**Hand-over after the visit: stone-milling robot cell**

The customer is a specialist maker of stone-working machines who sells through dealers to masons, restorers and sculptors. Roughing and undercutting by hand takes their buyers weeks. They want a six-axis robot arm with a milling spindle, travelling on a floor track, with a rotary table in front. They expect to sell 100 cells a year. Works cost should stay below €120,000 without the control cabinet, which their drives supplier delivers with the pendant.

What it must do:
- Carry 210 kg at the tool flange, spindle included.
- Reach 2.4 m from the arm's upright turning axis to its wrist, and work all round itself with no dead sector.
- Travel 1.3 m along the track at 600 mm/s or more. The track with everything fixed to it must fit a bay 3.8 m long. People and hand trolleys pass its ends.
- Take blocks of 350 × 250 × 550 mm and slabs up to 1 m across, 200 kg at most, on the table.
- Drive cutters with 20 mm shanks at 6 kW or more, 160 mm deep into recesses, with 200 N of side force.
- Keep finished surfaces within 0.5 mm of the drawing.

What it must fit:
- Tool flange to ISO 9409-1-160-6-M10, as dealers also sell other tools.
- 400 V three-phase supply.
- Concrete floors up to 15 mm out of level.
- Dealers' 2-tonne fork trucks, which must be able to lift the arm off its stand.

Cutting is wet. Abrasive slurry gets everywhere, and dealers' fitters do the servicing on site.

The maker has a general machine works with cutting, forming, welding, machining, painting and assembly. Within reach are foundries of several kinds, forges, gear cutters, heat treaters, plastics moulders, sheet-metal specialists, electronics assemblers and the usual drive and bearing houses.

The designer's answer:

**What loads the arm**

The worst case is the arm stretched level with full payload. I choose 350 mm from the turning axis A1 to the shoulder A2, a 1,250 mm link and a 1,100 mm forearm set 55 mm below the elbow. That reaches 2,700 mm to the wrist. The spindle stands crosswise, 455 mm in front of the wrist, so the payload asks 210 × 9.81 × 2.81 = 5,800 N m at A2. With the arm's own weight I estimate 12,600 N m, to be confirmed by weighing.

**Holding up the shoulder**

A bare drive would need a reducer well above the 9,700 N m unit I want. A counterbalance is cheaper. A 63/36 mm gas-loaded cylinder pulls on an ear 235 mm from A2. With the link level its lever is 227 mm and its pull about 27 kN, which gives 6,200 N m. At most about 6,500 N m is left to the drive. A 36 N m motor through 240:1, at 85 per cent, gives 7,300.

The elbow gets the same motor and ratio, limited to 6,800 N m by its reducer. Payload takes 210 × 9.81 × 1.56 = 3,200 and the wrist, at an estimated 110 kg, another 1,200. The rest is for the forearm and acceleration.

A1 carries no weight moment. Its 24:96 gear pair and 51:1 hollow reducer give 6,200 N m. The stretched arm has roughly 4,200 kg m² of inertia, so it reaches 86°/s in about a second.

**Keeping motors and wires out of the slurry**

Motors at the wrist would be the simplest drive. But three of 12 kg, moved there from behind the elbow, add about 490 N m at A2 and use up most of its 800 N m reserve. They would also sit in the spray with their plugs. So they stand behind the elbow and drive three concentric shafts of 45, 30 and 20 mm. Belts and spiral mitre gears carry A5 and A6 on through the wrist, which holds no wires.

Each wrist motor gives 11 N m. The ratios of 180, 161 and 101 yield 1,600, 1,450 and 890 N m. The payload asks 210 × 9.81 × 0.455 = 940 N m of A4 or A5. A6 can hold it 430 mm off its axis.

The price of this layout is a 1.2 m inner shaft at 3,100 rpm. Held only at its ends it would whirl near 2,100 rpm. A needle bearing in the nose of the middle shaft raises that to an estimated 4,100, still to be tested.

**No dead sector**

A fixed stop uses up its own width, so the arm could never turn the full circle. Here a lug under the column pushes a dog along a slot, up to 15.5° to either side of its middle, before it meets a pad, which allows ±185°. The drive's peak of 11,200 N m at 333 mm radius puts 34 kN on a 70 × 48 mm pad, or 10 MPa. The harness rises through the hollow reducer and takes the twist over about a metre of free length.

**A track that lives in grit**

Ball-type profile rails are stiffer, but they need precise seats and suffer when slurry passes their seals. I use ground flat bars with stud rollers, felt wipers and grease nipples. With the arm stretched across the track, the moment is about 15.6 kN m on 24 kN of moving weight. The resultant lies 0.64 m from the middle, outside the rollers' line at 0.47 m. The carriage would tip off, so rollers run below the rails as well as above.

Travel of 1,500 mm, a 1,020 mm deck and a 470 mm drive shelf add up to 2,990 mm, so the bed is 3,000. A 96 mm pinion behind a 20:1 gearbox runs at 750 mm/s with the motor just under 3,000 rpm. At that speed an estimated 2,470 kg carries 695 J, and each end buffer takes 800. The motor's spinning rotor adds several hundred joules, so a crash at full speed is still to be tested. Only 105 J are spare, and a motor that is still driving at its peak of 15.8 kN adds 630 J over a 40 mm squeeze. With about 580 J in the rotor as drawn, each end needs a buffer for at least 695 + 580 + 630 = 1,905 J. A harder one loads striker and bed end more, and a thicker one has only 112 mm of height between bed end plate and drive shelf. Its type, stroke and force still have to be worked out.

A riser puts the arm's base at 1,070 mm and A2 at 1,820. That is 630 mm above a 550 mm block on the 640 mm high table, so the arm works down onto it.

**Table and spindle**

The table's motor hangs inside the pedestal, under a reducer whose angular-contact bearings carry the 1,190 mm disc directly. A motor beside the disc would stand in the run-off. The table shares its motor with the big axes and its reducer size with the elbow. For stone clamps the disc has 24 tapped M16 holes, eight on each of three circles. All lie outside its skirt, so that slurry drops through them clear of the drive. The thin work plate drawn on the disc carries foam and covers some of these holes. For stone it comes off with its stud, whose own hole lies inside the skirt and is closed with an M16 grub screw.

The spindle is a bought 7.5 kW water-cooled unit with an ER32 collet, clamped in two saddles. It is wound for 8 N m at 9,000 rpm, the long cutter's limit. A unit wound for 18,000 rpm has 4 N m, which gives only 3.8 kW there. Its conduit slides through bushes against a spring reel, because a fixed loop long enough for the wrist would hang into the work.

**Cast, welded or folded**

At 100 a year, sand patterns pay for the hollow, curved pieces between the reducers: base, column, link, wrist fork and swing body in ductile iron. Permanent moulds would not. The forearm is aluminium A356, since it is the largest piece that hangs beyond the elbow. The shapes get draft, mostly 4 mm of stock on machined faces and windows for core support. The link's 13 mm wall sees under 20 MPa, even with A2's whole moment at its narrow part.

Bed, carriage, riser and table are welded from S235 plate and tube, with stronger S355 at the roller seats and levelling lugs. They need no patterns. Faces that must be true are machined after welding. Boxes and brackets are folded sheet. The base's conical cover is spun, as a press tool would not pay.

Motors, reducers, mitre gears, belts, rollers and counterbalance are bought. Eight axes use only two motor sizes.

**Putting it together, and getting back in**

The bed is levelled on M20 studs, then carriage, drive and riser follow. The base is built aside with reducer, stop and column, and lowered on. Shoulder, link and forearm come next. The wrist is built on the bench and slides into the forearm with its shafts. The elbow belts follow and are tightened by sliding the outer motors. Spindle, hose carrier and table come last. Side belts have eccentric rollers, and A5's can be locked through a capped hole. Each axis is zeroed with a gauge pin and a notch. Two pockets on the column take truck forks.

**Check against the brief**

- Payload 210 kg: the drives hold it on the estimated weights. A2 is tightest, 6,500 of 7,300 N m. Gas 20 °C colder takes 6,200 × 20 / 293 = 420 N m off the counterbalance and leaves under a tenth, so the arm must be weighed and the gas charge set to suit before release. The reducers' bearings must still be confirmed for the tilting moment, about 15.6 kN m at A1.
- Reach: met, 2,700 mm. All-round work: met, ±185°.
- Track: met, 1,500 mm at 750 mm/s. Overall length is 3,370 mm over the end guards, and about 3,410 when the cable chain's loop stands out at one end of the travel.
- Stopping at the track's ends: missed in a crash at full speed, as the buffers are too weak.
- People passing: missed. They pass the ends within the arm's reach, which covers the long sides too, so safety scanners all round must stop arm, carriage, table and spindle in time; their distance has to be worked out from the stopping times.
- Table: size met, 1,190 mm. The 200 kg must be confirmed against the reducer's bearing rating. The cutter's side force could push a light stone off, so four bought side clamps with M16 screws come in each cell's box. One presses on each side of the stone with 5 kN, through timber packing. At a friction of 0.2 they hold a block 250 mm deep down with 1,000 × 0.25 + 2 × 1,000 × 0.125 = 500 N m, while the cutter tips it with 200 × 0.55 = 110. A 200 kg stone braked at 1 g pushes with 2 kN.
- Spindle power: met, also with the long cutter. At its limit of 9,000 rpm the brief asks 6,000 / 942 = 6.4 N m, and the spindle's 8 N m give 7.5 kW. At an estimated 39 kg the spindle takes under a fifth of the payload. Recess depth: met, about 180 mm below the water nozzle.
- Side force: met. The drives hold it easily, 200 N × 0.515 m = 103 N m at A6. The cutter is the weak member. As a solid carbide bar it bends 200 × 230³ / (3 × 600,000 × 7,854) = 0.17 mm, and more with flutes.
- 0.5 mm surfaces: to be tested. Gear backlash in A6's two mitre pairs adds only about 0.04 mm at the tip. The rack's play, the reducers' lost motion and the bending of arm and cutter weigh more, and have to be summed first. Finishing passes must be light.
- Flange: met, six M10 on a 160 mm circle. Supply: met, the servo motors are for 400 V and the spindle's 380 V comes from an inverter.
- Floor: met, the studs can raise the bed 17 mm, and the table's feet have 100 mm of thread to spare.
- Fork truck: to be tested. The arm weighs an estimated 1,270 kg, but it must be folded so that its centre of gravity stays within the truck's rated distance. That pose, and how near the truck can come, are still to be worked out.
- Slurry: seals, gaskets and wipers are provided; to be tested.
- Servicing on site: not shown. How fitters lift out the wrist and change belts and seals needs a written procedure, tried at a dealer's.
- Cost: not costed; prices and hours must be added up against the €120,000 before release. Welded track and table, sand castings, shared motors and no encoders on the joints' outputs serve it.

The spindle conduit bends too tightly at the far ends of the wrist's travel and is a wearing part. Worn through, it would bare a live cable in the wet, so the controller stops the wrist short of those ends, and fitters must renew the conduit at an interval found by trial, as it also wears in its bushes. The limits are measured on the first arm for A4, A5 and A6 together, at crawling speed and with the spindle cable dead. It goes live only when they are set.

I accept that A2 and A3 need field weakening at top speed, 3,360 rpm. Two weak spots stay open. With A6 turned so that the spindle points back, it can meet the forearm near the end of A5's range, so the controller must block those positions. Stop buffers are renewed after a crash at speed, but the force on the stops' blocks, lugs and dog must be calculated first.

The model below still lacks the stronger track buffers, the scanners, the stone clamps and the grub screw. Apart from fenced-off trials, no cell may run until buffers and scanners are in, the wrist's limits are set and the stone clamps and grub screw are in its box.

design.py (build123d, millimetres) builds the pieces and their assembly, and ends with product, the parts list, where each made piece names the folder of its shop programs. Its other words: bodies: what moves as one, the first standing still; joins: how the copies of a body hold; joints: a tree, each at 0 in the pose drawn; stops: copies that meet at the end of a range; loops: pins that close a linkage; couples: gears, screws, belts and cables; followers: pushed along until they touch; cables: drawn only; order: each copy with the way it comes from, and how far; show: about six seconds of the product at work; stands: false if it is held, hung or bolted down; mounted: what a wall, door or bench holds; pushed: stays until it is moved on; yearly: how many are made in a year; spec: the ratings, loads, sizes and flows of such a product; drives: what moves each axis; tools: tool points with their payload; harnesses: wires and cables with their ends, holds and runs, cut to length. Part 1 of 6:

FILE: design.py
"""Stone milling cell: a six-axis 210 kg arm with a spindle, on a floor track, and a rotary table."""

import math
from bisect import bisect
from collections import defaultdict, namedtuple
from functools import cache
from itertools import accumulate

from build123d import *


X, Y, Z = Vector(1, 0, 0), Vector(0, 1, 0), Vector(0, 0, 1)
STOCK = 4  # machining stock on castings
DRAFT = 1.2  # degrees, on the wrist's patterns
PLAY = 0.05  # on the diameter of a pilot
WIDE_PLAY = 0.2  # on the diameter of a large pilot in a milled casting
TIGHT = 0.04  # on the diameter of a gear or pulley, which is shrunk on warm over its key
SNUG = 0.012  # on the diameter of a bearing seat or a light press fit
PIN_PLAY = 0.02  # on the diameter of a dowel's loose hole, or of a hub that is pushed on by hand
LEAD_IN = 0.5
SEAL_LEAD, SEAL_SLOPE = 1.5, 3  # where a seal passes, a bore has a 30 degree chamfer this deep, and a shaft a taper of 1 in 3
VENT_D = 6.8  # drain and core vent holes, by which castings are also screwed down for milling
SEAM = 0.02  # degrees of root gap in a rolled shell
NOTCH_D, GAUGE_PIN, GAUGE_LIFT = 6, 4, 3  # mastering: the notch, the cartridge's pin, and how far its spring holds it clear
GAUGE_ARM, GAUGE_FOOT, GAUGE_RELIEF = (110, 20, 12), 24, 4

# ---- Axes
BASE_Z, A2_OUT, A2_UP = 1070, 350, 750
LINK, A4_DROP, FOREARM, FLANGE_OUT = 1250, 55, 1100, 230
BASE = Vector(0, 0, BASE_Z)
SHOULDER = Vector(0, -A2_OUT, A2_UP)  # from the base
A2 = BASE + SHOULDER
A3 = A2 + Z * LINK
ELBOW = A3 - Z * A4_DROP  # on the line of A4
WRIST = ELBOW - Y * FOREARM
TABLE = Vector(75, -1810, 0)
RANGE = {"track": [-1000, 500], "A1": [-185, 185], "A2": [-56, 90], "A3": [-209, 65], "A4": [-350, 350], "A5": [-125, 125], "A6": [-350, 350]}

# ---- Track bed
BED_L, BED_X = 3000, -80
BEAM_W, BEAM_H, BEAM_WALL, BEAM_R, BEAM_Y, BEAM_Z, BEAM_SKIM = 150, 250, 16, 20, 370, 203, 3
BED_TOP, BED_SIDE = BEAM_Z + BEAM_H / 2 - BEAM_SKIM, BEAM_Y + BEAM_W / 2
STATIONS = (-1510, -650, 210, 1265)
FLOOR_PLATE, ANCHOR_D, ANCHORS = (200, 1320, 20), 18, (130, 1250)
LUG, LUG_Z, STUD_PITCH, STUD_Y, STUD_L = (130, 75, 20), 96, 84, 490, 150
CROSS_TUBE, CROSS_Z = (100, 150, 6, 12), 180  # width, height, wall, corner
BED_END, BED_END_Z = (2 * BED_SIDE, 240, 20), 198
GUARD_D, GUARD_WALL, GUARD_W, GUARD_OUT, GUARD_R, GUARD_Z = 40, 4, 680, 125, 80, 345
BUFFER_PLATE, BUFFER_PLATE_Z, BUFFER_EAR, TRACK_BUFFER, TRACK_BUFFER_Z = (740, 160, 20), 295, (140, 100), (100, 80, 12), 370
RAIL_BAR, RAIL_GRIND, RAIL_Y, RAIL_SCREW_Y, RAIL_SCREWS = (120, 40), 0.25, 425, 390, 23
RAIL_STRAP = (190, 50, 12)  # under the last two bolts of each rail
RAIL_W, RAIL_T = (size - 2 * RAIL_GRIND for size in RAIL_BAR)
RAIL_Z = BED_TOP + RAIL_T / 2
RACK_M, RACK_TEETH, RACK_BAR, TRACK_PINION_TEETH, RACK_BEHIND = 4, 128, 40, 24, 83
RACK_L = RACK_TEETH * RACK_M * math.pi
TRAY_ARM, TRAY_ARM_L, TRAY_ARM_PITCH, TRAY_Y, TRAY_Z = (60, 60, 6, 12), 345, 700, 695, 170
CHAIN_R, CHAIN_BENT, CHAIN_STRAIGHT, CHAIN_INSIDE, CHAIN_OUTSIDE = 200, 7, 6, (100, 56), (134, 84)  # links in the bend, and in each run
CHAIN_END, CHAIN_PLATE, CHAIN_SCREWS, CHAIN_SCREW_X, CHAIN_CLAMP_X, CHAIN_BRACKET_X = -530, (100, 8), (40, 70), -415, -358, -420  # the end links' pivots, and what holds them
CHAIN_PITCH = 2 * CHAIN_R * math.sin(math.pi / 2 / CHAIN_BENT)
CHAIN_BEND = Vector(CHAIN_END - CHAIN_STRAIGHT * CHAIN_PITCH, TRAY_Y, TRAY_Z + 3 + CHAIN_OUTSIDE[1] / 2 + CHAIN_R)

# ---- Carriage and riser
DECK, DECK_Z, DECK_HOLE, DECK_SEAT = (1020, 1060, 30), 495, 700, (736, 1068)  # the riser's seat is a ring, faced after welding
ROLLER_D, ROLLER_W, ROLLER_STUD, ROLLER_COLLAR, ROLLER_X = 90, 35, 30, 35, 440
ROLLER_PLATE, ROLLER_PLATE_X, ROLLER_PLATE_Y = (125, 275, 40), 440, 490
CHEEK, CARRIAGE_END, END_NOTCH = (784, 87, 20), (2 * ROLLER_PLATE_Y, 80, 20), (120, 52)
GUIDE_BAR, GUIDE_X, GUIDE_GUSSET, GUIDE_GROOVE = (90, 290, 40), 290, (110, CHEEK[1], 40), (30, 8)  # the groove passes the rail's bolts
SHELF, SHELF_Y, SHELF_Z = (470, 680, 20), -120, 430
STRIKER = (280, 90, 40)  # it passes over the bed's end plate when the carriage is run on
RIB_T, RIB_DEPTH, RIB_HEEL, RIB_PITCH = 20, 50, 120, 172  # two ribs tie the shelf to the deck
DRIVE_X, DRIVE_Y, GEARBOX_W, GEARBOX_H, GEARBOX_PILOT, GEARBOX_NECK, GEARBOX_AXIS = 825, -276, 220, 185, 130, 290, 105
TRACK_RATIO, TRACK_SHAFT, TRACK_KEY = 20, 40, (12, 3)
BEAM_RIB = (RACK_M * (TRACK_PINION_TEETH / 2 - 1) + RACK_BAR - DRIVE_Y, RAIL_Y - RAIL_W / 2)  # left standing on the beams: the rack bears on one side, the rail on the other
WIPER, FELT, GUIDE_WIPER = (80, 80, 50), 3, (28, 70, 8)
WIPER_SLOT = RAIL_Y + RAIL_W / 2 + WIPER[0] - ROLLER_PLATE_Y - ROLLER_PLATE[2]
VANE, VANE_X, VANE_Z = (125, 255, 8), 280, 338
RISER_D, RISER_WALL, RISER_BORE, RISER_FOOT, RISER_HEAD = 830, 12, 740, (1060, 28), (1040, 28)
RISER_SKIM, RISER_LIP_D, RISER_FIXING_PCD = 2, 860, 770  # foot and head are faced after welding, the head outside a lip
RISER_Z = DECK_Z + DECK[2] - RISER_SKIM
RISER_H = BASE_Z - RISER_HEAD[1] - RISER_Z - RISER_FOOT[1]
BASE_PCD, BASE_BOLT_ANGLES = 960, [45 + 90 * k + s for k in range(4) for s in (-9, 9)]

# ---- Base frame and cover; a profile is (radius, height) or (radius, height, blend)
BASE_TOP, BASE_FOOT_T, COVER_TOP, COVER_T = 215, 32, 320, 2
BASE_SKIN = [(0, -STOCK), (515, -STOCK), (513, 35, 10), (455, 39, 14), (446, 95, 8), (304, 100, 15), (290, BASE_TOP + STOCK), (0, BASE_TOP + STOCK)]
PAN_D, PAN_T, PAN_Z, PAN_PCD, DRAIN_R, DRAIN_ANGLE = 512, 20, 166, 492, 150, 60  # the floor of A1's oil room, and where a hose drains it to the base's rim
BASE_ROOM = [(0, -40), (446, -40), (433, 82, 10), (291, 87, 15), (281, PAN_Z - STOCK, 10), (222, PAN_Z - STOCK), (222, 185), (236, 185, 5), (236, 260), (0, 260)]
BASE_LOBE, BASE_LOBE_TOP, BASE_LOBE_ANGLES = (400, 509, 23, 30), 70, (0, 180, 270)  # the foot swells between its pairs of bolts
BASE_POST_PCD, BASE_BOSS, BASE_BOSS_Y, TUNNEL = 756, (220, 92), 530, (120, 76)
WATER_ANGLES, WATER_Z = (112, 117, 122), 68  # the water enters through the base's rim, apart from the electrics
COVER_HOLE, COVER_R0, COVER_R1, COVER_H, COVER_BEND = 720, 406, 446, 221, 6
# A1's trailing stop: a lug under the column pushes a dog along a curved slot onto a pad, so that the axis turns past 180 degrees both ways
# The drive's peak puts 34 kN on the dog and 10 MPa on the pad. The steel bears the 150 kN of a crash at full speed, after which the pad is renewed.
A1_STOP_PLATE, A1_LUG = ((245, 392, 42), (245, 350, 60.5)), (230, 352, 6)  # sectors: inner radius, outer radius, half angle
DOG_SHOE, DOG_FLANGE, DOG_NOSE = (298, 368, 10), (288, 378, 10), (306, 352, 4)
A1_STOP_T, A1_STOP_REBATE, A1_LUG_Z, DOG_FLANGE_T, DOG_H, KEEPER_T = 50, 20, 319, 10, 46, 25
DOG_TRAVEL, DOG_PLAY, PAD_ARC, PAD_CORNER = 15.5, 0.4, 12, 10.5

# ---- Rotating column; an outline is drawn round circles (y, z, radius), the well's round (x, y, radius)
COLUMN_Z, GEAR_ROOM_TOP, COLUMN_FLOOR, A1_MOTOR_Z, SKIRT_Z, SKIRT_R = 315, 358, 376, 385, 336, 475
COLUMN_HUB = [(0, 330), (SKIRT_R - 1, 331), (SKIRT_R, SKIRT_Z), (SKIRT_R - 1, 341), (400, 341, 12), (386, 370, 20), (0, COLUMN_FLOOR + 4)]
COLUMN_UNDER = [(244, 280), (386, 280), (384, 332), (376, 358, 10), (248, 362, 10)]
PINION_POCKET, SUMP = 86, (160, 240)  # the sump's radius and angle: the oil is drawn off there
TOWER = [(-A2_OUT, A2_UP, 245), (-225, 345, 80), (235, 345, 80), (205, 590, 90)]
TOWER_FACE, A2_WALL, A2_MOTOR_X, MOUTH_D, TOWER_PAD_X = 15, (31, 52), 55, 350, 65
TOWER_ROWS = [(TOWER_FACE - STOCK, 0), (70, 0), (130, 0), (185, 4), (222, 18), (248, 42), (262, 62)]  # x, inset
TOWER_ROOM = [(27, 12), (75, 12), (130, 12), (183, 16), (216, 28), (239, 50), (250, 68)]
WELL = [(0, 0, 105), (0, 180, 150)]
PIVOT, PIVOT_FACE, BALANCER_X, EAR_R, EAR_T, PIN_SEAT = Vector(0, 520, 620), -214, -245, 235, 67, 40
TAIL, TAIL_X = [(PIVOT.Y, PIVOT.Z, 52), (95, 390, 40), (300, 375, 30)], (-185, -150)
EAR = (PIVOT - SHOULDER).normalized() * EAR_R
BALANCER_L = (PIVOT - SHOULDER).length - EAR_R
POCKET_TUBE, POCKET_L, POCKET_Y, POCKET_Z = (200, 100, 6, 12), 430, -105, 560
POCKET_PLATE, POCKET_PAD_X, POCKET_BOLTS, POCKET_BOLT_Z = (310, 205, 15), 310, (130, 40), 450
CONDUIT_R, CONDUIT_ANGLES, CLAMP_STEM, CONDUIT_D, HOSE_D = 440, (20, -45, -125), 40, 58.5, 39
CLAMPS = {"Conduit clamp": (CONDUIT_D, CLAMP_STEM), "Bundle clamp": (46, 36), "Track clamp": (46, CHAIN_OUTSIDE[1] // 2), "Stem clamp": (CONDUIT_D, 115), "Hose clamp": (HOSE_D, 80)}  # bore, height of its middle
TRUMPET_R, TRUMPET_ARC = 100, 58  # the hose clamp's flared mouth keeps the hose from kinking when it winds round the wrist
WELL_WALL, CABLE_WINDOW, CABLE_WINDOW_D = 12, Vector(62, -90, 730), 60

# ---- Link arm; a row is (along, from, to, half width, fullness)
LINK_ROWS = [(-75, -300, -160, 60, 2.5), (-35, -355, -145, 128, 3), (40, -395, -120, 172, 4), (160, -428, -104, 190, 5), (320, -444, -158, 185, 6), (560, -450, -200, 165, 6),
             (880, -440, -222, 146, 6), (1100, -418, -232, 140, 5), (1250, -392, -236, 142, 4), (1330, -365, -238, 112, 3), (1385, -320, -242, 55, 2.5)]
LINK_WALL, LINK_FOOT_X, LINK_HEAD_X, LINK_FLOOR, FOOT_CUP, HEAD_CUP, CORE_WINDOW = 13, -70, -225, 30, 304, 232, 80
LINK_CLAMPS = ((-440, 70, 330), (-436, 70, 860))
LINK_VENTS = ((-445, -177, 400), (-446, -212, 680), (-432, -228, 960))  # outer wall, inner wall, height; they are plugged against slurry
LINK_FOOT = [(0, -STOCK), (225, -STOCK), (225, 48, 30), (185, 140, 25), (0, 150)]
LINK_HEAD = [(0, -STOCK), (168, -STOCK), (168, 45, 30), (140, 125, 20), (0, 132)]
# The stops of A2 and A3 bear the drive's peak torque (48 and 58 kN, under 19 MPa on the buffer); after a crash at speed they are renewed
STOP_BLOCK, STOP_FLANK, STOP_SCREWS, STOP_BUFFER, STOP_GAP = (116, 65), 18.5, 56, (63, 40), 3
A2_STOP, A3_STOP = (272, -73, 150), (212, 162, 90)  # radius, angle, length of the block
STOP_SEAT = (112, 176)  # a block bears on the smaller circle at least, and is clear of the casting within the larger
# A lug on the link: where its block stands at the end of the range, on which side of that it lies, and from where to where along x
STOP_LUGS = {"A2": (A2_STOP[0], A2_STOP[1] - RANGE["A2"][0], 1, (-145, -66)), "A3": (A3_STOP[0], A3_STOP[1] + RANGE["A3"][0], -1, (-245, -152))}
A2_LUG = [(306, 62), (200, 165), (0, 172)]  # its outline behind the buffer, as (y, z)
A2_GAUGE, NOTCH_POST, GAUGE_EAR_X = (246, 24), (16, 80, 20), (-263, -221)  # radius and angle; the post's diameter, height and depth in its seat

# ---- Forearm; its rows run forward from A3
FOREARM_REAR, FOREARM_NOSE, A3_FACE, A3_MOTOR_X, A3_BOSS_R, SCOOP_D = 130, 585, -130, 70, 175, 276
FOREARM_ROWS = [(-115, -120, 198, 72, 4), (-50, -125, 218, 100, 3.2), (50, -130, 220, 122, 2.8), (180, -132, 185, 128, 2.6), (330, -124, 142, 123, 2.3), (480, -118, 120, 118, 2.05), (FOREARM_NOSE + STOCK, -118, 118, 117, 2)]
KEEL_ROWS = [(-118, -201, -20, 70, 6), (-40, -196, -20, 68, 6), (150, -165, -20, 64, 6), (330, -134, -20, 58, 5), (440, -108, -20, 36, 3)]
FOREARM_ROOM = [(-58, -175, 195, 42, 4), (50, -165, 202, 44, 4), (150, -148, 176, 46, 3), (240, -122, 150, 98, 2.2), (330, -108, 126, 107, 2.2), (470, -102, 104, 102, 2), (545, -84, 84, 84, 2)]
FOREARM_BAY = [(40, -112, 190, 104, 2.8), (180, -114, 162, 111, 2.6), (270, -110, 136, 110, 2.4)]
MOTOR_PLATE, MOTOR_PITCH, BELT_ROOM, BULKHEAD = (148, 406, 22), 130, 92, 78
MOTOR_SLIDE, NUT_POCKET = (-4, 1.5), (13.2, 11)  # the outer motors slide in to take their belts, and out to tighten them
LANTERN_D, LANTERN_FLATS, LANTERN_L, LANTERN_SPIGOT = 146, 124, 100, 110
COUPLING_D, COUPLING_HUB, COUPLING_GAP, COUPLING_FLOAT = 40, 25, 16, 2
TOP_PAD, TOP_PAD_Z, CLAMP_PAD_Y, CLAMP_PAD_Z = (70, 200), 234, -290, 158
KEEL_HOLES, TOWER_HOLES = ((64, -330, -112), (70, -120, -125)), ((120, 160), (-16, 16))  # tapped for the user's gear; on the tower by x and angle
HOLE_BOSS = (28, 5)  # cast round each of them
KEEL_EYE = Vector(69, 68, -158)  # a cross hole through the bulkhead, where the keel's sides are flat

# ---- Wrist; its rows run backward from A5
FORK_NECK, FORK_GAP, FORK_THROAT, FORK_ROOM, NECK_BORE = 380, 92, 103, (92, 76, 123), 100
FORK_ROWS = [(0, -146, 176, 113, 9, 32), (50, -146, 172, 109, 7.5, 29), (110, -146, 161, 101, 5.6, 21), (180, -146, 151, 87, 3.8, 8), (245, -142, 134, 75, 2.6, 0), (300, -119, 110, 82, 2.1, 0),
             (345, -97, 96, 89, 2, 0), (FORK_NECK + STOCK, -92, 92, 91, 2, 0)]  # the last size: how much lower the belt side is
FORK_SPANS = 28
FORK_BARREL_R, A5_FACE, A5_WINDOW, A5_COVER_T = 110, 160, 156, 15
BELT_CASE, BELT_CASE_WALL, BELT_CASE_X, BELT_COVER_T, BELT_COVER_ROOM = [(0, 0, 74), (270, 0, 68)], 14, 150, 27, 15
BELT_COVER_CROWN = (40, 12, 10, 60)  # width and fall of the cover's shoulder, and the radii that blend it into rim and top
COVER_SCREWS = 12
COVER_PINS, COVER_SLOT = (0.5, 6.5), 2  # in screw pitches; the rear pin stands in a slot with this much room toward the front one
SWING_HALF, SWING_NOSE, SWING_R = 88, 158, 97
SWING_BARREL = [(0, -93), (72, -93), (74, -80), (88, -78, 9), (SWING_R, -26, 150), (SWING_R, 26, 150), (88, 78, 9), (74, 80), (72, 93), (0, 93)]
SWING_CONE = [(0, 20), (70, 20), (72, 95, 20), (97, 134, 8), (97, SWING_NOSE + 5), (0, SWING_NOSE + 5)]
SWING_SWEEP = [(0, 0), (75, 0), (75, 95), (100, 134), (100, 154), (111, 154), (111, 300), (0, 300)]
SWING_FLAT, WRIST_BUFFER, WRIST_BUFFER_Y, SWING_EAR, SWING_PAD_X = 93, (20, 10), 146, (122, 150), 104
SWING_EAR_T, A5_NOTCH_R = 12, 134  # A5's notch stands on a boss, so that the ear and the gauge's pin pass over the cheek where it rises toward the neck
NOTCH_BOSS = [(0, FORK_BARREL_R - 4), (18, FORK_BARREL_R - 4), (9, FORK_BARREL_R + 3, 6), (7, A5_NOTCH_R + 2), (0, A5_NOTCH_R + 2)]
DISH, DISH_Z = [(88, 195, 16), (60, 268, 16)], 54
CROSS_Y = {"A6": 170, "A5": 270}
MITRE_M, MITRE_TEETH, MITRE_SPIRAL, MITRE_BACKLASH, MITRE_FRONT, MITRE_BACK = 3, 20, 35, 0.12, 24.5, 48
MITRE_RIM = [(18.5, MITRE_FRONT), (22.8, 20.2), (31.8, 28.2), (24, 36)]  # radius, and distance from the cones' apex
Mitre = namedtuple("Mitre", "hand bore hub back")
MITRES = {"Mitre gear": Mitre(-1, 30, 40, MITRE_BACK), "Right hand mitre gear": Mitre(1, 30, 40, MITRE_BACK), "Small bore mitre gear": Mitre(1, 20, 29, 45)}
RETAINER_T, RETAINER_BORE, RETAINER_D, RETAINER_EAR, RETAINER_SCREWS = 6, 37, 50, 16, 68  # it clamps the A6 shaft's front bearing
SEAL_TRACK, SEAL_TRACK_Y, NECK_SEAL_Z, NEEDLE_BEARING = (30, 35, 16), (331, 380), 17, (20, 26, 16)  # on and in the A5 shaft
ROLL_TRACK, ROLL_TRACK_Y = (45, 50, 25), 500  # on the A4 shaft
NOSE_PLUG_Y, ROLLER_CAP = 110, (32, 7)
CARTRIDGE_D, CARTRIDGE_SEAT, CARTRIDGE_END, CARTRIDGE_FLANGE, CARTRIDGE_PCD, CARTRIDGE_SHIM = 75, 105, 113, 98, 87, 0.5
BELT_PITCH, BELT_W, PULLEY_W, WRIST_TEETH, ELBOW_TEETH, BELT_PLANE = 5, 15, 20, 50, 48, {"A6": 119, "A5": 141}
# 11 N m pull 276 N on a wrist belt. Its roller is drawn at mid-throw, from where it lets out or takes up 1.7 mm of belt or more
IDLER_D, IDLER_POST, IDLER_SEAT, IDLER_THROW, IDLER_HEXAGON = 32, 19, 30, 2.5, (19, 4)
WRIST_BELTS = {"A6": (600, 75, 28.8), "A5": (815, 110, 0.4)}  # length, and y and z of the roller
Key = namedtuple("Key", "w h seat hub")
KEY_L, KEYS = 14, {"Parallel key": Key(6, 4, 2.5, 1.7), "Small parallel key": Key(5, 3, 1.9, 1.3)}  # low keys, as the hollow shafts' walls take no larger; hubs are ordered to suit
BEARINGS = {"6004": (20, 42, 12, 69), "6006": (30, 55, 13, 116), "6903": (17, 30, 7, 18), "6909": (45, 68, 12, 130), "6815": (75, 95, 10, 150)}  # bore, outside, width, grams
Circlip = namedtuple("Circlip", "standard seat groove groove_w t band")
CIRCLIPS = {"Circlip 20": Circlip("DIN 471", 20, 19, 1.3, 1.2, 2.6), "Circlip 30": Circlip("WR", 30, 29.2, 1.6, 1.5, 2.3), "Bore circlip 55": Circlip("DIN 472", 55, 58, 2.15, 2, -5)}
# A shaft's first end is stepped down for its length of step, so that a seal passes over the key seat untouched. Keys are (journal, place), and a groove begins at its place.
Shaft = namedtuple("Shaft", "d bore length keys step groove play", defaults=[0])  # play comes off a stepped end that takes its pulley and bearing by hand
SHAFTS = {"Roll shaft": Shaft(45, 35, 796, ((45, 10), (45, 781)), 0, 0), "Bend shaft": Shaft(30, 22, 969.5, ((30, 25), (30, 935)), 0, 894.4),
          "Flange shaft": Shaft(20, 10, 1177, ((19, 13), (20, 1151)), 25, 1173), "Bend input shaft": Shaft(20, 0, 297, ((17, 21), (20, 282)), 31, 0, PIN_PLAY)}
SHAFT_NOSE, NEEDLE_SEAT = (0.4, 1), 22  # the chamfer on a shaft's far end; the depth of the bore in the A5 shaft's nose

# ---- Spindle and its bracket
SPINDLE_D, SPINDLE_OUT, SPINDLE_TOP, SPINDLE_CAP, SPINDLE_END, COLLET_END, CUTTER_D, CUTTER_OUT = 125, 455, 355, 115, -205, -285, 20, 230
ADAPTER_L, BACK_PLATE, SADDLE_T, CLAMP_GAP, CLAMP_SCREWS, CAP_EAR, CAP_BAND, CAP_PLAY = 85, (160, 172, 30), 32, 1, 142, 22, 9, 0.4
SADDLE_L = SPINDLE_OUT - FLANGE_OUT - ADAPTER_L - BACK_PLATE[2]
FRAME_T, FRAME_POST, FRAME_FRONT, FRAME_STUD = 8, 16, CAP_EAR + 2, 25  # a closed frame on each side ties the saddles to the back plate, and guides the caps
FRAME_SCREWS = ((56, (BACK_PLATE[1] - SADDLE_T) / 2), (SADDLE_L + BACK_PLATE[2] / 2, 40))  # y and z, from the spindle's middle
NOZZLE_AT, NOZZLE_BEND = Vector(-BACK_PLATE[0] / 2 - FRAME_T, 26, -FRAME_SCREWS[0][1]), (225, 10, -50)
ADAPTER_SPIGOT, BRACKET_PIN = (72, 4), 8
TOOL_PCD, TOOL_RECESS, TOOL_PIN = 160, 100, 10  # ISO 9409-1-160-6-M10

# ---- Rotary table
TABLE_PLATE, TABLE_PLATE_Z, TABLE_TURN, TABLE_FEET, SHIM = (960, 960, 20), 70, 3, 850, (170, 170, 10)
PEDESTAL_D, PEDESTAL_WALL, PEDESTAL_H, TABLE_TOP_T = 508, 8, 397, 40
TABLE_SEAT, TABLE_MOTOR_SEAT, TABLE_FIXING_PCD = (360, 2), (280, 8), 430  # faced into the top plate: diameter, depth
PEDESTAL_Z = TABLE_PLATE_Z + TABLE_PLATE[2]
DOOR_ARC, DOOR_H, DOOR_T, DOOR_Z, DOOR_WINDOW, DOOR_TURN = 64, 280, 2, 20, (54, 42, 278), -8
GROMMETS = {"Power grommet": (4, 14), "Signal grommet": (22, 6)}  # angle on the door, bore
DISC_D, DISC_T, DISC_Z, TABLE_SKIRT = 1190, 23, 617, (500, 3, 87)
DISC_SKIM, DISC_SEAT, DISC_FIXINGS = 2, (270, 3), (800, 200)  # the disc's top and its seat on the reducer are faced after welding
STONE_CLAMP_PCDS = (580, 840, 1100)  # circles of eight tapped holes for stone clamps, outside the skirt
WORK_PLATE, WORK_PLATE_Y, WORK_STUD, BLOCK, BLOCK_AT = (1300, 430, 4), -40, (25, -195), (400, 280, 630), (-25, 15)

# ---- Bought drives; a reducer is measured from its mounting face toward its output
Reducer = namedtuple("Reducer", "case_d case_l pilot_d pilot_l case_pcd out_d out_z spigot_d spigot_l out_pcd in_d in_from in_to ratio torque kg")
REDUCERS = {
    "A1": Reducer(570, 60, 480, 25, 530, 456, 100, 304, 6, 400, 190, -24, 110, 51, 6800, 115),
    "A2": Reducer(470, 75, 390, 12, 432, 360, 85, 200, 8, 250, 45, -32, 70, 240, 9700, 92),
    "A3": Reducer(350, 70, 285, 10, 320, 260, 95, 130, 8, 180, 45, -192, 70, 240, 6800, 52),
    "A4": Reducer(232, 50, 186, 8, 208, 170, 65, 100, 5, 140, 64, -7, 60, 180, 2200, 16),
    "A5": Reducer(196, 46, 0, 0, 176, 150, 72, 60, 5, 110, 40, 10, 70, 161, 1700, 12),
    "A6": Reducer(214, 46, 150, 8, 172, 136, 50, 60, 5, 118, 40, -7, 42, 101, 1090, 11),
    "Table": Reducer(350, 70, 285, 10, 320, 260, 95, 130, 8, 200, 45, -22, 70, 161, 4300, 50),
}
WRIST_INPUTS = {"A4": (45, -7, 35), "A5": (20, 35, 70), "A6": (20, -7, 32)}  # bored and keyed to order: bore, from, to
Motor = namedtuple("Motor", "side length flange spigot pcd screw shaft shaft_l key torque kw kg")
MOTORS = {"Main": Motor(190, 260, 18, 180, 215, 12, 32, 58, None, 36, 5.5, 31), "Wrist": Motor(126, 200, 12, 95, 130, 8, 24, 50, (8, 3), 11, 2.5, 12)}
MOTOR_SHAFT, MOTOR_SPIGOT_L = MOTORS["Main"].shaft, 4
SPLINE_RIBS, SPLINE_CORE, SPLINE_W, SPLINE_RELIEF, SPLINE_SHOULDER = 6, 26, 6, 0.3, 6  # a main motor's shaft, ISO 14 6 x 26 x 32, with a DIN 332 tapped centre
A1_FLANGE_D, A1_FACE_RING = 480, (464, 3.5)  # the output flange of A1's reducer, and the O-ring in its face
A1_M, A1_PINION_TEETH, A1_GEAR_TEETH, A1_GEAR_W, A1_GEAR_BORE = 3, 24, 96, 30, 150
A1_PINION_HUB, END_WASHER = (44, 24), (36, 5)  # diameter and length
A1_MOTOR_Y = A1_M * (A1_PINION_TEETH + A1_GEAR_TEETH) / 2
# Flat joints of gear rooms and covers, and threads that open into them, take sealant
SEAL, CENTRE_SEAL, SLEEVE_SEAL, CARTRIDGE_SEAL, NECK_SEAL, SWING_SEAL = (45, 62, 8), (120, 150, 12), (20, 26, 4), (35, 62, 7), (35, 47, 7), (75, 100, 10)  # DIN 3760
ROLL_SEAL = (ROLL_TRACK[1], 68, SEAL[2])
CARRIER_D, CARRIER_T = {"A4": 170, "Table": 184}, 14

# ---- Turned pieces, as (radius, height) round the section
def blank(bore, module, teeth, width):
    return [(bore / 2, 0), (module * (teeth + 2) / 2, 0), (module * (teeth + 2) / 2, width), (bore / 2, width)]


def mouth(d, z):
    """The chamfer of a bore that a seal or an O-ring enters from above."""
    return [(d / 2 + SEAL_LEAD * math.tan(math.radians(30)), z), (d / 2, z - SEAL_LEAD)]


def cross_shaft(collar_end, end, bore=0, end_d=30):
    """Its collar is the track of the cartridge's seal, and ends in a taper for the lip."""
    track = CARTRIDGE_SEAL[0] / 2
    return [(bore / 2, MITRE_FRONT), (15, MITRE_FRONT), (15, CARTRIDGE_SEAT), (track, CARTRIDGE_SEAT), (track, collar_end - SEAL_SLOPE * SEAL_LEAD), (track - SEAL_LEAD, collar_end),
            (end_d / 2, collar_end), (end_d / 2, end), (bore / 2, end)]


def hollow_cross_shaft(bore=22):
    """Its nose stands out of the gear, and holds the seal for the shaft that runs through it."""
    nose, (_, seal_d, seal_w) = MITRE_FRONT - 2, SLEEVE_SEAL
    return [(seal_d / 2, nose), (15, nose), *cross_shaft(BELT_PLANE["A6"], BELT_PLANE["A6"] + PULLEY_W, bore)[2:], (bore / 2, nose + seal_w), (seal_d / 2, nose + seal_w)]


def seal_carrier(d, seal):
    bore, floor = seal[0] / 2 + 3.5, CARRIER_T - seal[2] - SEAL_LEAD
    return [(bore, 0), (d / 2, 0), (d / 2, CARRIER_T), *mouth(seal[1], CARRIER_T), (seal[1] / 2, floor), (bore, floor)]


TURNED = {
    "Track pinion": blank(TRACK_SHAFT - TIGHT, RACK_M, TRACK_PINION_TEETH, 36),
    "A1 pinion": [((SPLINE_CORE + PIN_PLAY) / 2, -A1_PINION_HUB[1]), (A1_PINION_HUB[0] / 2, -A1_PINION_HUB[1]), (A1_PINION_HUB[0] / 2, 0), *blank(SPLINE_CORE + PIN_PLAY, A1_M, A1_PINION_TEETH, A1_GEAR_W)[1:]],
    "A1 centre gear": blank(A1_GEAR_BORE + PLAY, A1_M, A1_GEAR_TEETH, A1_GEAR_W)[:3] + [(120, A1_GEAR_W), (120, A1_GEAR_W - 9), ((A1_GEAR_BORE + PLAY) / 2, A1_GEAR_W - 9)],
    "Cable guard tube": [(55, -234), (57, -234), (60, -225), (60, 0), (79, 0), (79, 8), (55, 8)],
    "Balancer pin": [(8.75, -PIN_SEAT), (19.97, -PIN_SEAT), (19.97, 62), (27, 62), (27, 72), (13, 72), (13, 55), (8.75, 55)],
    **{f"{axis} seal carrier": seal_carrier(CARRIER_D[axis] - PLAY, seal) for axis, seal in (("A4", ROLL_SEAL), ("Table", SEAL))},
    "Motor lantern": [(27.5 + SNUG, -MOTOR_PLATE[2]), (LANTERN_SPIGOT / 2 - PLAY, -MOTOR_PLATE[2]), (LANTERN_SPIGOT / 2 - PLAY, 0), (LANTERN_D / 2, 0), (LANTERN_D / 2, LANTERN_L),
                      ((MOTORS["Wrist"].spigot + PLAY) / 2, LANTERN_L), ((MOTORS["Wrist"].spigot + PLAY) / 2, LANTERN_L - 5), (42, LANTERN_L - 5), (42, 8), (21 + SNUG, 8), (21 + SNUG, -8), (27.5 + SNUG, -8)],
    "Wrist housing": [(CARRIER_D["A4"] / 2, -8), (90 - WIDE_PLAY / 2, -8), (90 - WIDE_PLAY / 2, 0), (116, 0), (116, 70), *mouth(186 + PLAY, 70), (93 + PLAY / 2, 61), (82.5, 61),
                      (82.5, CARRIER_T - 8), (CARRIER_D["A4"] / 2, CARRIER_T - 8)],
    "Neck sleeve": [(27.5, -7), (34, -7), (34, 0), ((NECK_BORE - PLAY) / 2, 0), ((NECK_BORE - PLAY) / 2, 57), (42, 57), (42, 26), *mouth(NECK_SEAL[1], 26), (NECK_SEAL[1] / 2, NECK_SEAL_Z),
                    (21.5, NECK_SEAL_Z), (21.5, 13), (27.5, 13)],
    "Bearing cartridge": [(27.5, MITRE_BACK), (CARTRIDGE_D / 2 - 2, MITRE_BACK), (CARTRIDGE_D / 2, MITRE_BACK + 2 * SEAL_SLOPE), (CARTRIDGE_D / 2, CARTRIDGE_SEAT), (CARTRIDGE_FLANGE / 2, CARTRIDGE_SEAT),
                          (CARTRIDGE_FLANGE / 2, CARTRIDGE_END), *mouth(CARTRIDGE_SEAL[1], CARTRIDGE_END), (CARTRIDGE_SEAL[1] / 2, CARTRIDGE_END - CARTRIDGE_SEAL[2]), (27.5, CARTRIDGE_END - CARTRIDGE_SEAL[2]),
                          (27.5, 92), (24.5, 92), (24.5, 61), (27.5, 61)],
    "Hollow cross shaft": hollow_cross_shaft(),
    "Long cross shaft": cross_shaft(BELT_PLANE["A5"], BELT_PLANE["A5"] + PULLEY_W),
    "Flange input shaft": cross_shaft(BELT_PLANE["A6"], 190, end_d=20),
    "A5 cover": [(0, 2), (76, 2), (76, 0), (104, 0), (104, 5), (102, 11), (98, A5_COVER_T), (77, A5_COVER_T), (72, 12), (60, 12), (52, 9), (0, 9)],
    "Tool flange": [(30 + PLAY / 2, 0), (100, 0), (100, 22), (TOOL_RECESS / 2, 22), (TOOL_RECESS / 2, 14), (30 + PLAY / 2, 14)],
    "Spindle adapter": [(30, -6), ((TOOL_RECESS - PLAY) / 2, -6), ((TOOL_RECESS - PLAY) / 2, 0), (100, 0), (100, 20), (68, 20), (68, ADAPTER_L),
                        ((ADAPTER_SPIGOT[0] - PLAY) / 2, ADAPTER_L), ((ADAPTER_SPIGOT[0] - PLAY) / 2, ADAPTER_L + ADAPTER_SPIGOT[1]), (30, ADAPTER_L + ADAPTER_SPIGOT[1])],
}
CROSS_KEYS = {"Hollow cross shaft": ((30, 38), (30, 129)), "Long cross shaft": ((30, 38), (30, 151)), "Flange input shaft": ((30, 38), (20, 175))}  # journal, place

# ---- Folded sheet: thickness (also the inner radius), flat of the base, and on each side its legs as (angle, length, width) or (angle, length, width, mitre)
Fold = namedtuple("Fold", "t w l sides")
CONNECTOR_BOX, SERVICE_BOX, SERVICE_BOX_Y, BRACKET_H, BOX_T = (340, 300, 200), (276, 440, 218), -55, 150, 2
BOX_LIP, GASKET_T, CORNER_GAP = 20, 2, 0.4  # the gasket is 3 mm foam, squeezed
BRACKET_T, BRACKET_L, BRACKET_Y, BRACKET_WEB_X = 4, 810, 110, 60  # places here are measured from the elbow
BRACKET_CLAMPS = {"elbow": (-55, 274), "elbow rear": (205, 310)}  # y and z
HOSE_STAND, HOSE_GUIDE_AT = (5, 170, 78), Vector(12, -358, 445)  # thickness, foot, width
# The spindle hose slides through its guides and lies in a bight on the tray, from which the wrist draws up to 830 mm against the spring reel
BIGHT_Y, BIGHT_R, REEL, REEL_Y, CORD_D = 405, 110, (120, 50), 630, 3
GLAND_PLATE, HOSE_GLAND_AT, FLOOR_BUSH_AT = (SERVICE_BOX[0] - 2 * BOX_T, 100, 4), Vector(-100, -120, 536), (-15, -215)
WEB_COUPLING, WEB_UNIONS = (160, 335), ((55, 300), (90, 280), (125, 260))  # y and z


def box_sheets(name, w, l, h, ends=(90, 270)):
    """A channel and its two side panels, all with mitred lips; the seams are welded tight."""
    lip = lambda side: (90, BOX_LIP, side - 4 * BOX_T - CORNER_GAP, BOX_LIP)
    wall = [(90, h - GASKET_T - 4 * BOX_T, w - 2 * BOX_T), lip(w)]
    return {f"{name} box": Fold(BOX_T, w - 2 * BOX_T, l - 4 * BOX_T, dict.fromkeys(ends, wall)), f"{name} box side": Fold(BOX_T, h - GASKET_T - 2 * BOX_T, l, {0: [lip(l)]})}


FOLDED = {
    "Chain tray": Fold(3, BED_L / 2 - 2, 178, {270: [(90, 90, BED_L / 2 - 2)], 90: [(90, 249, BED_L / 2 - 2)]}),
    "Chain bracket": Fold(5, 160, 90, {90: [(90, 28, 160), (-90, 235, 160)]}),
    "Clamp stand": Fold(5, 130, 70, {0: [(90, 200, 70)]}),
    **dict.fromkeys(("Box bracket", "Coupling bracket"), Fold(BRACKET_T, 48, BRACKET_L, {0: [(90, BRACKET_H - 4 * BRACKET_T, BRACKET_L), (-90, 45, BRACKET_L)]})),
    **box_sheets("Connector", *CONNECTOR_BOX),
    **box_sheets("Service", *SERVICE_BOX, ends=[270]),  # it is open toward the tray
    "Hose stand": Fold(*HOSE_STAND, {0: [(90, 238, HOSE_STAND[2])]}),
}
BOARD, BOARD_HOLES, STANDOFF = (170, 80, 1.6), (160, 70), 10

PITCH = {3: 0.5, 4: 0.7, 5: 0.8, 6: 1, 8: 1.25, 10: 1.5, 12: 1.75, 16: 2, 20: 2.5, 24: 3}
CLEARANCE = {3: 3.4, 4: 4.5, 5: 5.5, 6: 6.6, 8: 9, 10: 11, 12: 13.5, 16: 17.5, 20: 22, 24: 25}
COUNTERBORE = {5: 10, 6: 11, 8: 15, 10: 18, 12: 20, 16: 26, 20: 33, 24: 50}
SUNK_HEAD = {6: 13.5, 8: 18}  # ISO 10642
HEAD = {3: (5.5, 2.5), 4: (7, 3), 5: (8.5, 4), 6: (10, 5), 8: (13, 6), 10: (16, 8), 12: (18, 10), 16: (24, 14), 20: (30, 17)}  # ISO 4762: head, key
CLINCH, CLINCH_SHANK = {4: (5.4, 7.9, 2), 6: (8.75, 11.1, 4.1), 8: (10.5, 12.7, 5.5)}, 1.4  # self-clinching nuts: hole, body, height
HEXAGON = {8: (13, 5.3, 6.8), 12: (18, 7.5, 10.8), 16: (24, 10, 14.8), 20: (30, 12.5, 18), 24: (36, 15, 21.5), 30: (46, 0, 15)}  # across flats, bolt head, nut


# ======== Features

def on(point=(0, 0, 0), way=Z, x=None):
    """A place whose z runs along way."""
    way = Vector(way).normalized()
    return Plane(origin=point, x_dir=x if x is not None else (X if abs(way.X) < 1e-6 else Z.cross(way)), z_dir=way).location


def point(place, *xyz):
    return (place * Pos(*xyz)).position


def heading(place, way=Z):
    return point(place, way) - place.position


def polar(radius, angle, u=X, v=Y):
    return (u * math.cos(math.radians(angle)) + v * math.sin(math.radians(angle))) * radius


def circle(place, pcd, count, z=0, first=0.5):
    """Points on a pitch circle: a count, or a list of angles."""
    angles = [360 * (k + first) / count for k in range(count)] if isinstance(count, int) else count
    return [point(place, polar(pcd / 2, a) + Z * z) for a in angles]


def corners(place, w, l, z=0):
    return [point(place, x, y, z) for x in sorted({-w / 2, w / 2}) for y in sorted({-l / 2, l / 2})]


def rod(d, z0, z1, place=Location()):
    return place * Solid.make_cylinder(d / 2, z1 - z0, Plane.XY.offset(z0))


def slab(x0, x1, y0, y1, z0, z1):
    return Solid.make_box(x1 - x0, y1 - y0, z1 - z0, Plane(origin=(x0, y0, z0)))


def revolved(profile, place=Location()):
    with BuildPart() as part:
        with BuildSketch(Plane.XZ) as sketch:
            Polygon(*[p[:2] for p in profile], align=None)
            for r, z, blend in (p for p in profile if len(p) > 2):
                fillet(sketch.vertices().sort_by_distance((r, z, 0))[0], blend)
        revolve(axis=Axis.Z)
    return place * part.part.solid()


def ring(bore, d, z0, z1, place=Location()):
    return revolved([(bore / 2, z0), (d / 2, z0), (d / 2, z1), (bore / 2, z1)], place)


def chamfered(profile):
    """The profile with a lead-in on every square outside corner."""
    out = []
    for a, b, c in zip(profile[-1:] + profile, profile, profile[1:] + profile[:1]):
        u, v = (Vector(b) - Vector(a)).normalized(), (Vector(c) - Vector(b)).normalized()
        square = b[0] > 0 and u.cross(v).Z > 0.999 and abs(u.X * u.Y) < 1e-6
        out += [(b[0] - u.X * LEAD_IN, b[1] - u.Y * LEAD_IN), (b[0] + v.X * LEAD_IN, b[1] + v.Y * LEAD_IN)] if square else [b]
    return out


def hull(circles, inset=0):
    """The outline drawn tight round circles (u, v, radius), which are listed counter-clockwise; one of negative radius presses it in from outside."""
    discs = [(Vector(u, v), r - inset) for u, v, r in circles]
    pairs = list(zip(discs, discs[1:] + discs[:1]))
    normals = [math.degrees(math.atan2((q - p).Y, (q - p).X) - math.acos((r - s) / (q - p).length)) for (p, r), (q, s) in pairs]
    edges = []
    for ((p, r), (q, s)), before, after in zip(pairs, normals[-1:] + normals, normals):
        edges.append(Edge.make_three_point_arc(*(p + polar(r, a) for a in (before, before + (after - before) % math.copysign(360, r) / 2, after))))
        edges.append(Edge.make_line(p + polar(r, after), q + polar(s, after)))
    return Wire(edges)


def prism(outline, start, end, plane=Plane.XY):
    return Solid.extrude(plane.offset(start) * Face(outline), plane.z_dir * (end - start))


def parted(x0, x1, y0, y1, half_height, draft=DRAFT):
    """A block whose sides lean in both ways from the parting at z = 0."""
    with BuildPart() as part:
        with BuildSketch():
            with Locations((x0, y0)):
                Rectangle(x1 - x0, y1 - y0, align=Align.MIN)
        extrude(amount=half_height, both=True, taper=draft)
    return part.part.solid()


def rounded(w, l, r):
    return hull([(x * (w / 2 - r), y * (l / 2 - r), r) for x, y in ((1, 1), (-1, 1), (-1, -1), (1, -1))])


def sector(r0, r1, half_angle, corner=0):
    """The outline of a piece of ring, symmetric about +x."""
    with BuildSketch() as sketch:
        with BuildLine():
            for r in (r0, r1):
                CenterArc((0, 0), r, -half_angle, 2 * half_angle)
            for angle in (-half_angle, half_angle):
                Line(polar(r0, angle), polar(r1, angle))
        make_face()
        if corner:
            fillet(sketch.vertices(), corner)
    return sketch.wire()


def section(x, y0, y1, high, power, droop=0, spans=12, draft=1.5):
    """A full oval across X at x, whose halves lean in from the parting. Toward y0 it is lower by droop."""
    y, half, lean, edges = (y0 + y1) / 2, (y1 - y0) / 2, math.tan(math.radians(draft)) * high, []
    turns = [k * math.pi / 200 for k in range(201)]
    rise = [math.sin(t) ** (2 / power) if 0 < k < 200 else 0 for k, t in enumerate(turns)]
    across = [math.copysign(abs(math.cos(t)) ** (2 / power), math.cos(t)) for t in turns]
    fine = [complex(y + (half - lean * r) * u, (high - droop * (1 - math.sin(u * math.pi / 2)) / 2) * r) for u, r in zip(across, rise)]
    run = [0, *accumulate(abs(b - a) for a, b in zip(fine, fine[1:]))]
    spots = [(bisect(run, s := run[-1] * k / spans) - 1, s) for k in range(1, spans)]
    points = [fine[0], *(fine[i] + (fine[i + 1] - fine[i]) * (s - run[i]) / (run[i + 1] - run[i]) for i, s in spots), fine[-1]]
    for side in (1, -1):
        ways = [Vector(0, -lean, way * side * high).normalized() * (run[-1] / spans) for way in (1, -1)]
        edges.append(Edge.make_spline([Vector(x, p.real, side * p.imag) for p in points], ways, parameters=list(range(spans + 1)), scale=False))
    return Wire(edges)


def lofted(rows, plane, count=20, spans=12):
    """A smooth body through rows, lofted at even steps on curves that never overshoot them."""
    steps = [math.hypot(b[0] - a[0], max(abs(v - u) for u, v in zip(a[1:4], b[1:4]))) for a, b in zip(rows, rows[1:])]
    rates = [[(v - u) / h for u, v in zip(a, b)] for a, b, h in zip(rows, rows[1:], steps)]
    slopes = [rates[0], *([2 * p * q / (p + q) if p * q > 0 else 0 for p, q in zip(a, b)] for a, b in zip(rates, rates[1:])), rates[-1]]
    wires = []
    for i in range(count):
        s, k = i * sum(steps) / (count - 1), 0
        while k < len(steps) - 1 and s > steps[k]:
            s, k = s - steps[k], k + 1
        t, h = s / steps[k], steps[k]
        row = [(1 + 2 * t) * (1 - t) ** 2 * a + t * (1 - t) ** 2 * h * p + t * t * (3 - 2 * t) * b + t * t * (t - 1) * h * q for a, b, p, q in zip(rows[k], rows[k + 1], slopes[k], slopes[k + 1])]
        wires.append(plane * section(*row, spans=spans))
    return Solid.make_loft(wires)


def legs(fold):
    """Each leg of a folded sheet: side, angle, length, outline, width of its bend, and the places where bend and leg begin."""
    for turn, chain in fold.sides.items():
        root = Rot(0, 0, turn) * Pos((fold.l if turn % 180 else fold.w) / 2, 0, 0)
        for angle, length, width, *mitre in chain:
            pivot, tip = 2 * fold.t if angle > 0 else -fold.t, width / 2 - sum(mitre)
            start = root * Pos(0, 0, pivot) * Rot(0, -angle, 0) * Pos(0, 0, -pivot)
            outline = Wire.make_polygon([(0, -width / 2), (length, -tip), (length, tip), (0, width / 2)])
            yield turn, angle, length, outline, width, root, start
            root = start * Pos(length, 0, 0)


def half_tooth(module, teeth, radius, backlash):
    """Half the angle that a 20 degree involute tooth spans at a radius."""
    involute = lambda a: math.tan(a) - a
    base = module * teeth / 2 * math.cos(math.radians(20))
    return math.degrees((math.pi / 2 - backlash / module) / teeth + involute(math.radians(20)) - involute(math.acos(min(base / radius, 1))))


def spur_outline(module, teeth, backlash=0.15):
    root, tip = module * (teeth / 2 - 1.25), module * (teeth / 2 + 1.1)
    foot = max(root, module * teeth / 2 * math.cos(math.radians(20)))
    radii, edges = (foot, (2 * foot + module * teeth / 2) / 3, module * teeth / 2, module * (teeth + 1) / 2, tip), []
    for k in range(teeth):
        at = lambda r, side, tooth=k: polar(r, 360 * tooth / teeth + side * half_tooth(module, teeth, r, backlash))
        for side in (-1, 1):
            edges += [Edge.make_three_point_arc(*(at(r, side) for r in radii[i:i + 3])) for i in (0, 2)]
        left, right = at(root, 1), at(root, -1, k + 1)
        if foot > root:  # the fillet that the hob leaves
            across = (right - left).normalized() * module
            left, right = left + across * 0.36, right - across * 0.36
            edges += [Edge.make_three_point_arc(at(foot, side, tooth), at(root + 0.15 * module, side, tooth) + across * 0.11 * side, end) for side, tooth, end in ((1, k, left), (-1, k + 1, right))]
        edges += [Edge.make_line(at(tip, -1), at(tip, 1)), Edge.make_line(left, right)]
    return Wire(edges)


def mitre_point(above, side, z, hand):
    """A point on a flank of a spiral mitre gear's first gap: on the cone that stands so far above the pitch cone at the heel, and at z from the apex."""
    heel = MITRE_M * MITRE_TEETH / math.sqrt(2)
    cone = math.pi / 4 + math.atan(above / heel)
    half_gap = 180 / MITRE_TEETH - math.sqrt(2) * half_tooth(MITRE_M, MITRE_TEETH * math.sqrt(2), heel + above, MITRE_BACKLASH / 2)
    twist = math.sqrt(2) * math.tan(math.radians(MITRE_SPIRAL)) * math.log(z / math.cos(cone) / heel)
    return polar(z * math.tan(cone), side * half_gap + hand * math.degrees(twist)) + Z * z


def spline_outline(core, width, across):
    with BuildSketch() as sketch:
        Circle(core / 2)
        with PolarLocations(0, SPLINE_RIBS // 2, angular_range=180):
            Rectangle(across, width)
    return sketch.wire()


def spline_socket(z0, z1, core_play=2 * PLAY, flank_play=2 * PLAY):
    """A main motor's shaft slides into it; the play takes up what the two pilots let the shafts stand out of line."""
    return prism(spline_outline(SPLINE_CORE + core_play, SPLINE_W + flank_play, MOTOR_SHAFT + 2 * SPLINE_RELIEF), z0, z1)


def key_for(d):
    return "Parallel key" if d > 17 else "Small parallel key"


def keyway(bore, z0, z1, *size):
    width, depth = size or (KEYS[key_for(bore)].w, KEYS[key_for(bore)].hub)
    return slab(0, bore / 2 + depth, -width / 2, width / 2, z0, z1)


def key_place(d, z):
    return on((d / 2 - KEYS[key_for(d)].seat, 0, z), X, Z)

# ======== Layout: where each copy sits, and the holes and seats that its fastenings need

Bore = namedtuple("Bore", "at along d depth kind pitch")  # kind: plain, flat, notch, countersink, reamed, tapped, or tapped through
Seat = namedtuple("Seat", "at up d high core fit lead", defaults=[0])  # a round milled face: cleared over d, from high down to at, round a cored hole; lead is the height of a chamfered mouth
AT, BODIES, HOLES, SEATS, CLINCHED = (defaultdict(list) for _ in range(5))
BODY_OF, BOUGHT, HOLDS, JOINS = {}, {}, {}, []


def piece_of(copy):
    return copy.rpartition("-")[0]


def place_of(copy):
    return AT[piece_of(copy)][int(copy.rpartition("-")[2]) - 1]


def put(name, body, place):
    AT[name].append(place)
    copy = f"{name}-{len(AT[name])}"
    BODIES[body].append(copy)
    BODY_OF[copy] = body
    return copy


def fix(name, place, kind, *hosts):
    """A copy that is joined to its hosts."""
    copy = put(name, BODY_OF[hosts[0]], place)
    JOINS.extend([copy, host, kind] for host in hosts)
    return copy


def own(copy, at, way):
    back = place_of(copy).inverse()
    return [tuple(round(v, digits) + 0 for v in vector) for vector, digits in ((point(back, at), 3), (heading(back, way), 6))]


def hole(copy, at, way, d, depth, kind="plain", pitch=0):
    bore = Bore(*own(copy, at, way), d, depth, kind, pitch or (PITCH[d] if "tapped" in kind else 0))
    if bore not in HOLES[piece_of(copy)]:
        HOLES[piece_of(copy)].append(bore)


def seat(copy, at, up, d, high, core=0, fit=False, lead=0):
    SEATS[piece_of(copy)].append(Seat(*own(copy, at, up), d, high, core, fit, lead))


def pilot_seat(host, case, core=0, play=PLAY):
    """The bore for a reducer's pilot, with a lead-in for its O-ring."""
    unit, place = REDUCERS[case.split()[0]], place_of(case)
    depth = unit.pilot_l + 1
    seat(host, point(place, 0, 0, -depth), heading(place), unit.pilot_d + play, depth, core or unit.pilot_d - 2 * STOCK, True, depth)


def spot(copy, at, up, face, d, depth, kind="tapped", pitch=0, high=12):
    """A hole under a spot face; gives the place of what stands on it."""
    if face:
        hole(copy, at + up * high, -up, face, high, "flat")
    hole(copy, at, -up, d, depth, kind, pitch)
    return on(at, up)


def step(copies, way=None, travel=400):
    copies = [copies] if isinstance(copies, str) else list(copies)
    return {"put": copies} if way is None else {"put": copies, "from": tuple(way), "travel": travel}


def led(copies, *moves):
    return {**step(copies), "path": [tuple(m) for m in moves]}


def slid_in(screw_step, centre, reach=300):
    """Screws that something overhangs come in one by one, from outside their circle."""
    up = Vector(screw_step["from"])
    return [led(copy, up * screw_step["travel"], up.cross(place_of(copy).position - centre).cross(up).normalized() * reach) for copy in screw_step["put"]]


def group(name, steps, way=None, travel=400):
    return [{"group": name, "steps": steps}, step("@" + name, way, travel)]


def meshed(name, steps, gear, travel=400):
    """A group whose spiral gear turns as it slides into mesh."""
    out, radius = heading(place_of(gear)), (MITRE_RIM[0][0] + MITRE_RIM[2][0]) / 2
    lead = MITRES[gear.rsplit("-", 1)[0]].hand * 2 * math.pi * radius * math.sqrt(2) / math.tan(math.radians(MITRE_SPIRAL))
    return [{"group": name, "steps": steps}, {**led("@" + name, out * 4 * MITRE_M, out * travel), "lead": round(lead), "at": tuple(place_of(gear).position)}]


def clinch_nut(host, at, way, size, wall):
    """A nut pressed into the far side of a sheet that is too thin to tap."""
    name, (shank, _, height) = f"Clinch nut M{size}", CLINCH[size]
    BOUGHT[name] = {"bought": f"self-clinching nut M{size}", "material": "steel", "finish": "zinc steel", "grams": size ** 3 / 150,
                    "threads": [{"male": False, "d": size, "pitch": PITCH[size], "from": [0, 0, -CLINCH_SHANK], "to": [0, 0, height]}]}
    hole(host, at, way, shank, wall)
    nut, inward = fix(name, on(at + way * wall, way), "press", host), Z.cross(place_of(host).position - at).cross(Z)
    CLINCHED[host].append(led(nut, way * 10, inward, Z * 300) if piece_of(host).endswith("box") else step(nut, way, 10))


def with_clinch_nuts(steps):
    """The order, with each sheet given its nuts on the bench before it is fitted."""
    out = []
    for entry in steps:
        sheet = entry.get("put", [""])[0]
        if sheet in CLINCHED:
            out += [{"group": sheet.lower(), "steps": [step(sheet), *CLINCHED[sheet]]}, {**entry, "put": ["@" + sheet.lower()]}]
        else:
            out.append({**entry, "steps": with_clinch_nuts(entry["steps"])} if "group" in entry else entry)
    return out


# Screws are of class 10.9 and go in with medium threadlocker
def screws(heads, way, size, length, through, into, sink=0, wall=0, hexagon=False):
    """Screws whose heads bear at heads, through (copy, thickness) pairs, into a copy that is tapped blind, tapped through its wall, or has nuts. Gives their step of the order."""
    name = f"{'Bolt' if hexagon else 'Screw'} M{size}x{length}"
    BOUGHT[name] = {"bought": f"{'ISO4017' if hexagon else 'ISO4762'} M{size}x{length}", "finish": "zinc steel" if hexagon and size < 24 else "blackened steel"}
    for head in heads:
        if sink:
            hole(through[0][0], head - way * sink, way, COUNTERBORE[size], sink, "flat")
        grip = 0
        for copy, thickness in through:
            if copy:
                hole(copy, head + way * grip, way, CLEARANCE[size], thickness)
            grip += thickness
        if 0 < wall < size:
            clinch_nut(into, head + way * grip, way, size, wall)
        else:
            hole(into, head + way * grip, way, size, wall or length - grip + 2 * PITCH[size], "tapped through" if wall else "tapped")
    return step([put(name, BODY_OF[into], on(head, -way)) for head in heads], -way, length + 5)


def bearing(code, place, housing, shaft, floating=False):
    for side, share in (("outer", 0.65), ("inner", 0.35)):
        BOUGHT[f"Bearing {code} {side} ring"] = {"bought": "ball bearing {} 2RS, {} x {} x {}".format(code, *BEARINGS[code]), "material": "bearing steel", "finish": "ground steel", "grams": round(BEARINGS[code][3] * share)}
    inner = f"Bearing {code} inner ring"
    return [fix(f"Bearing {code} outer ring", place, "press", housing), put(inner, BODY_OF[shaft], place) if floating else fix(inner, place, "press", shaft)]
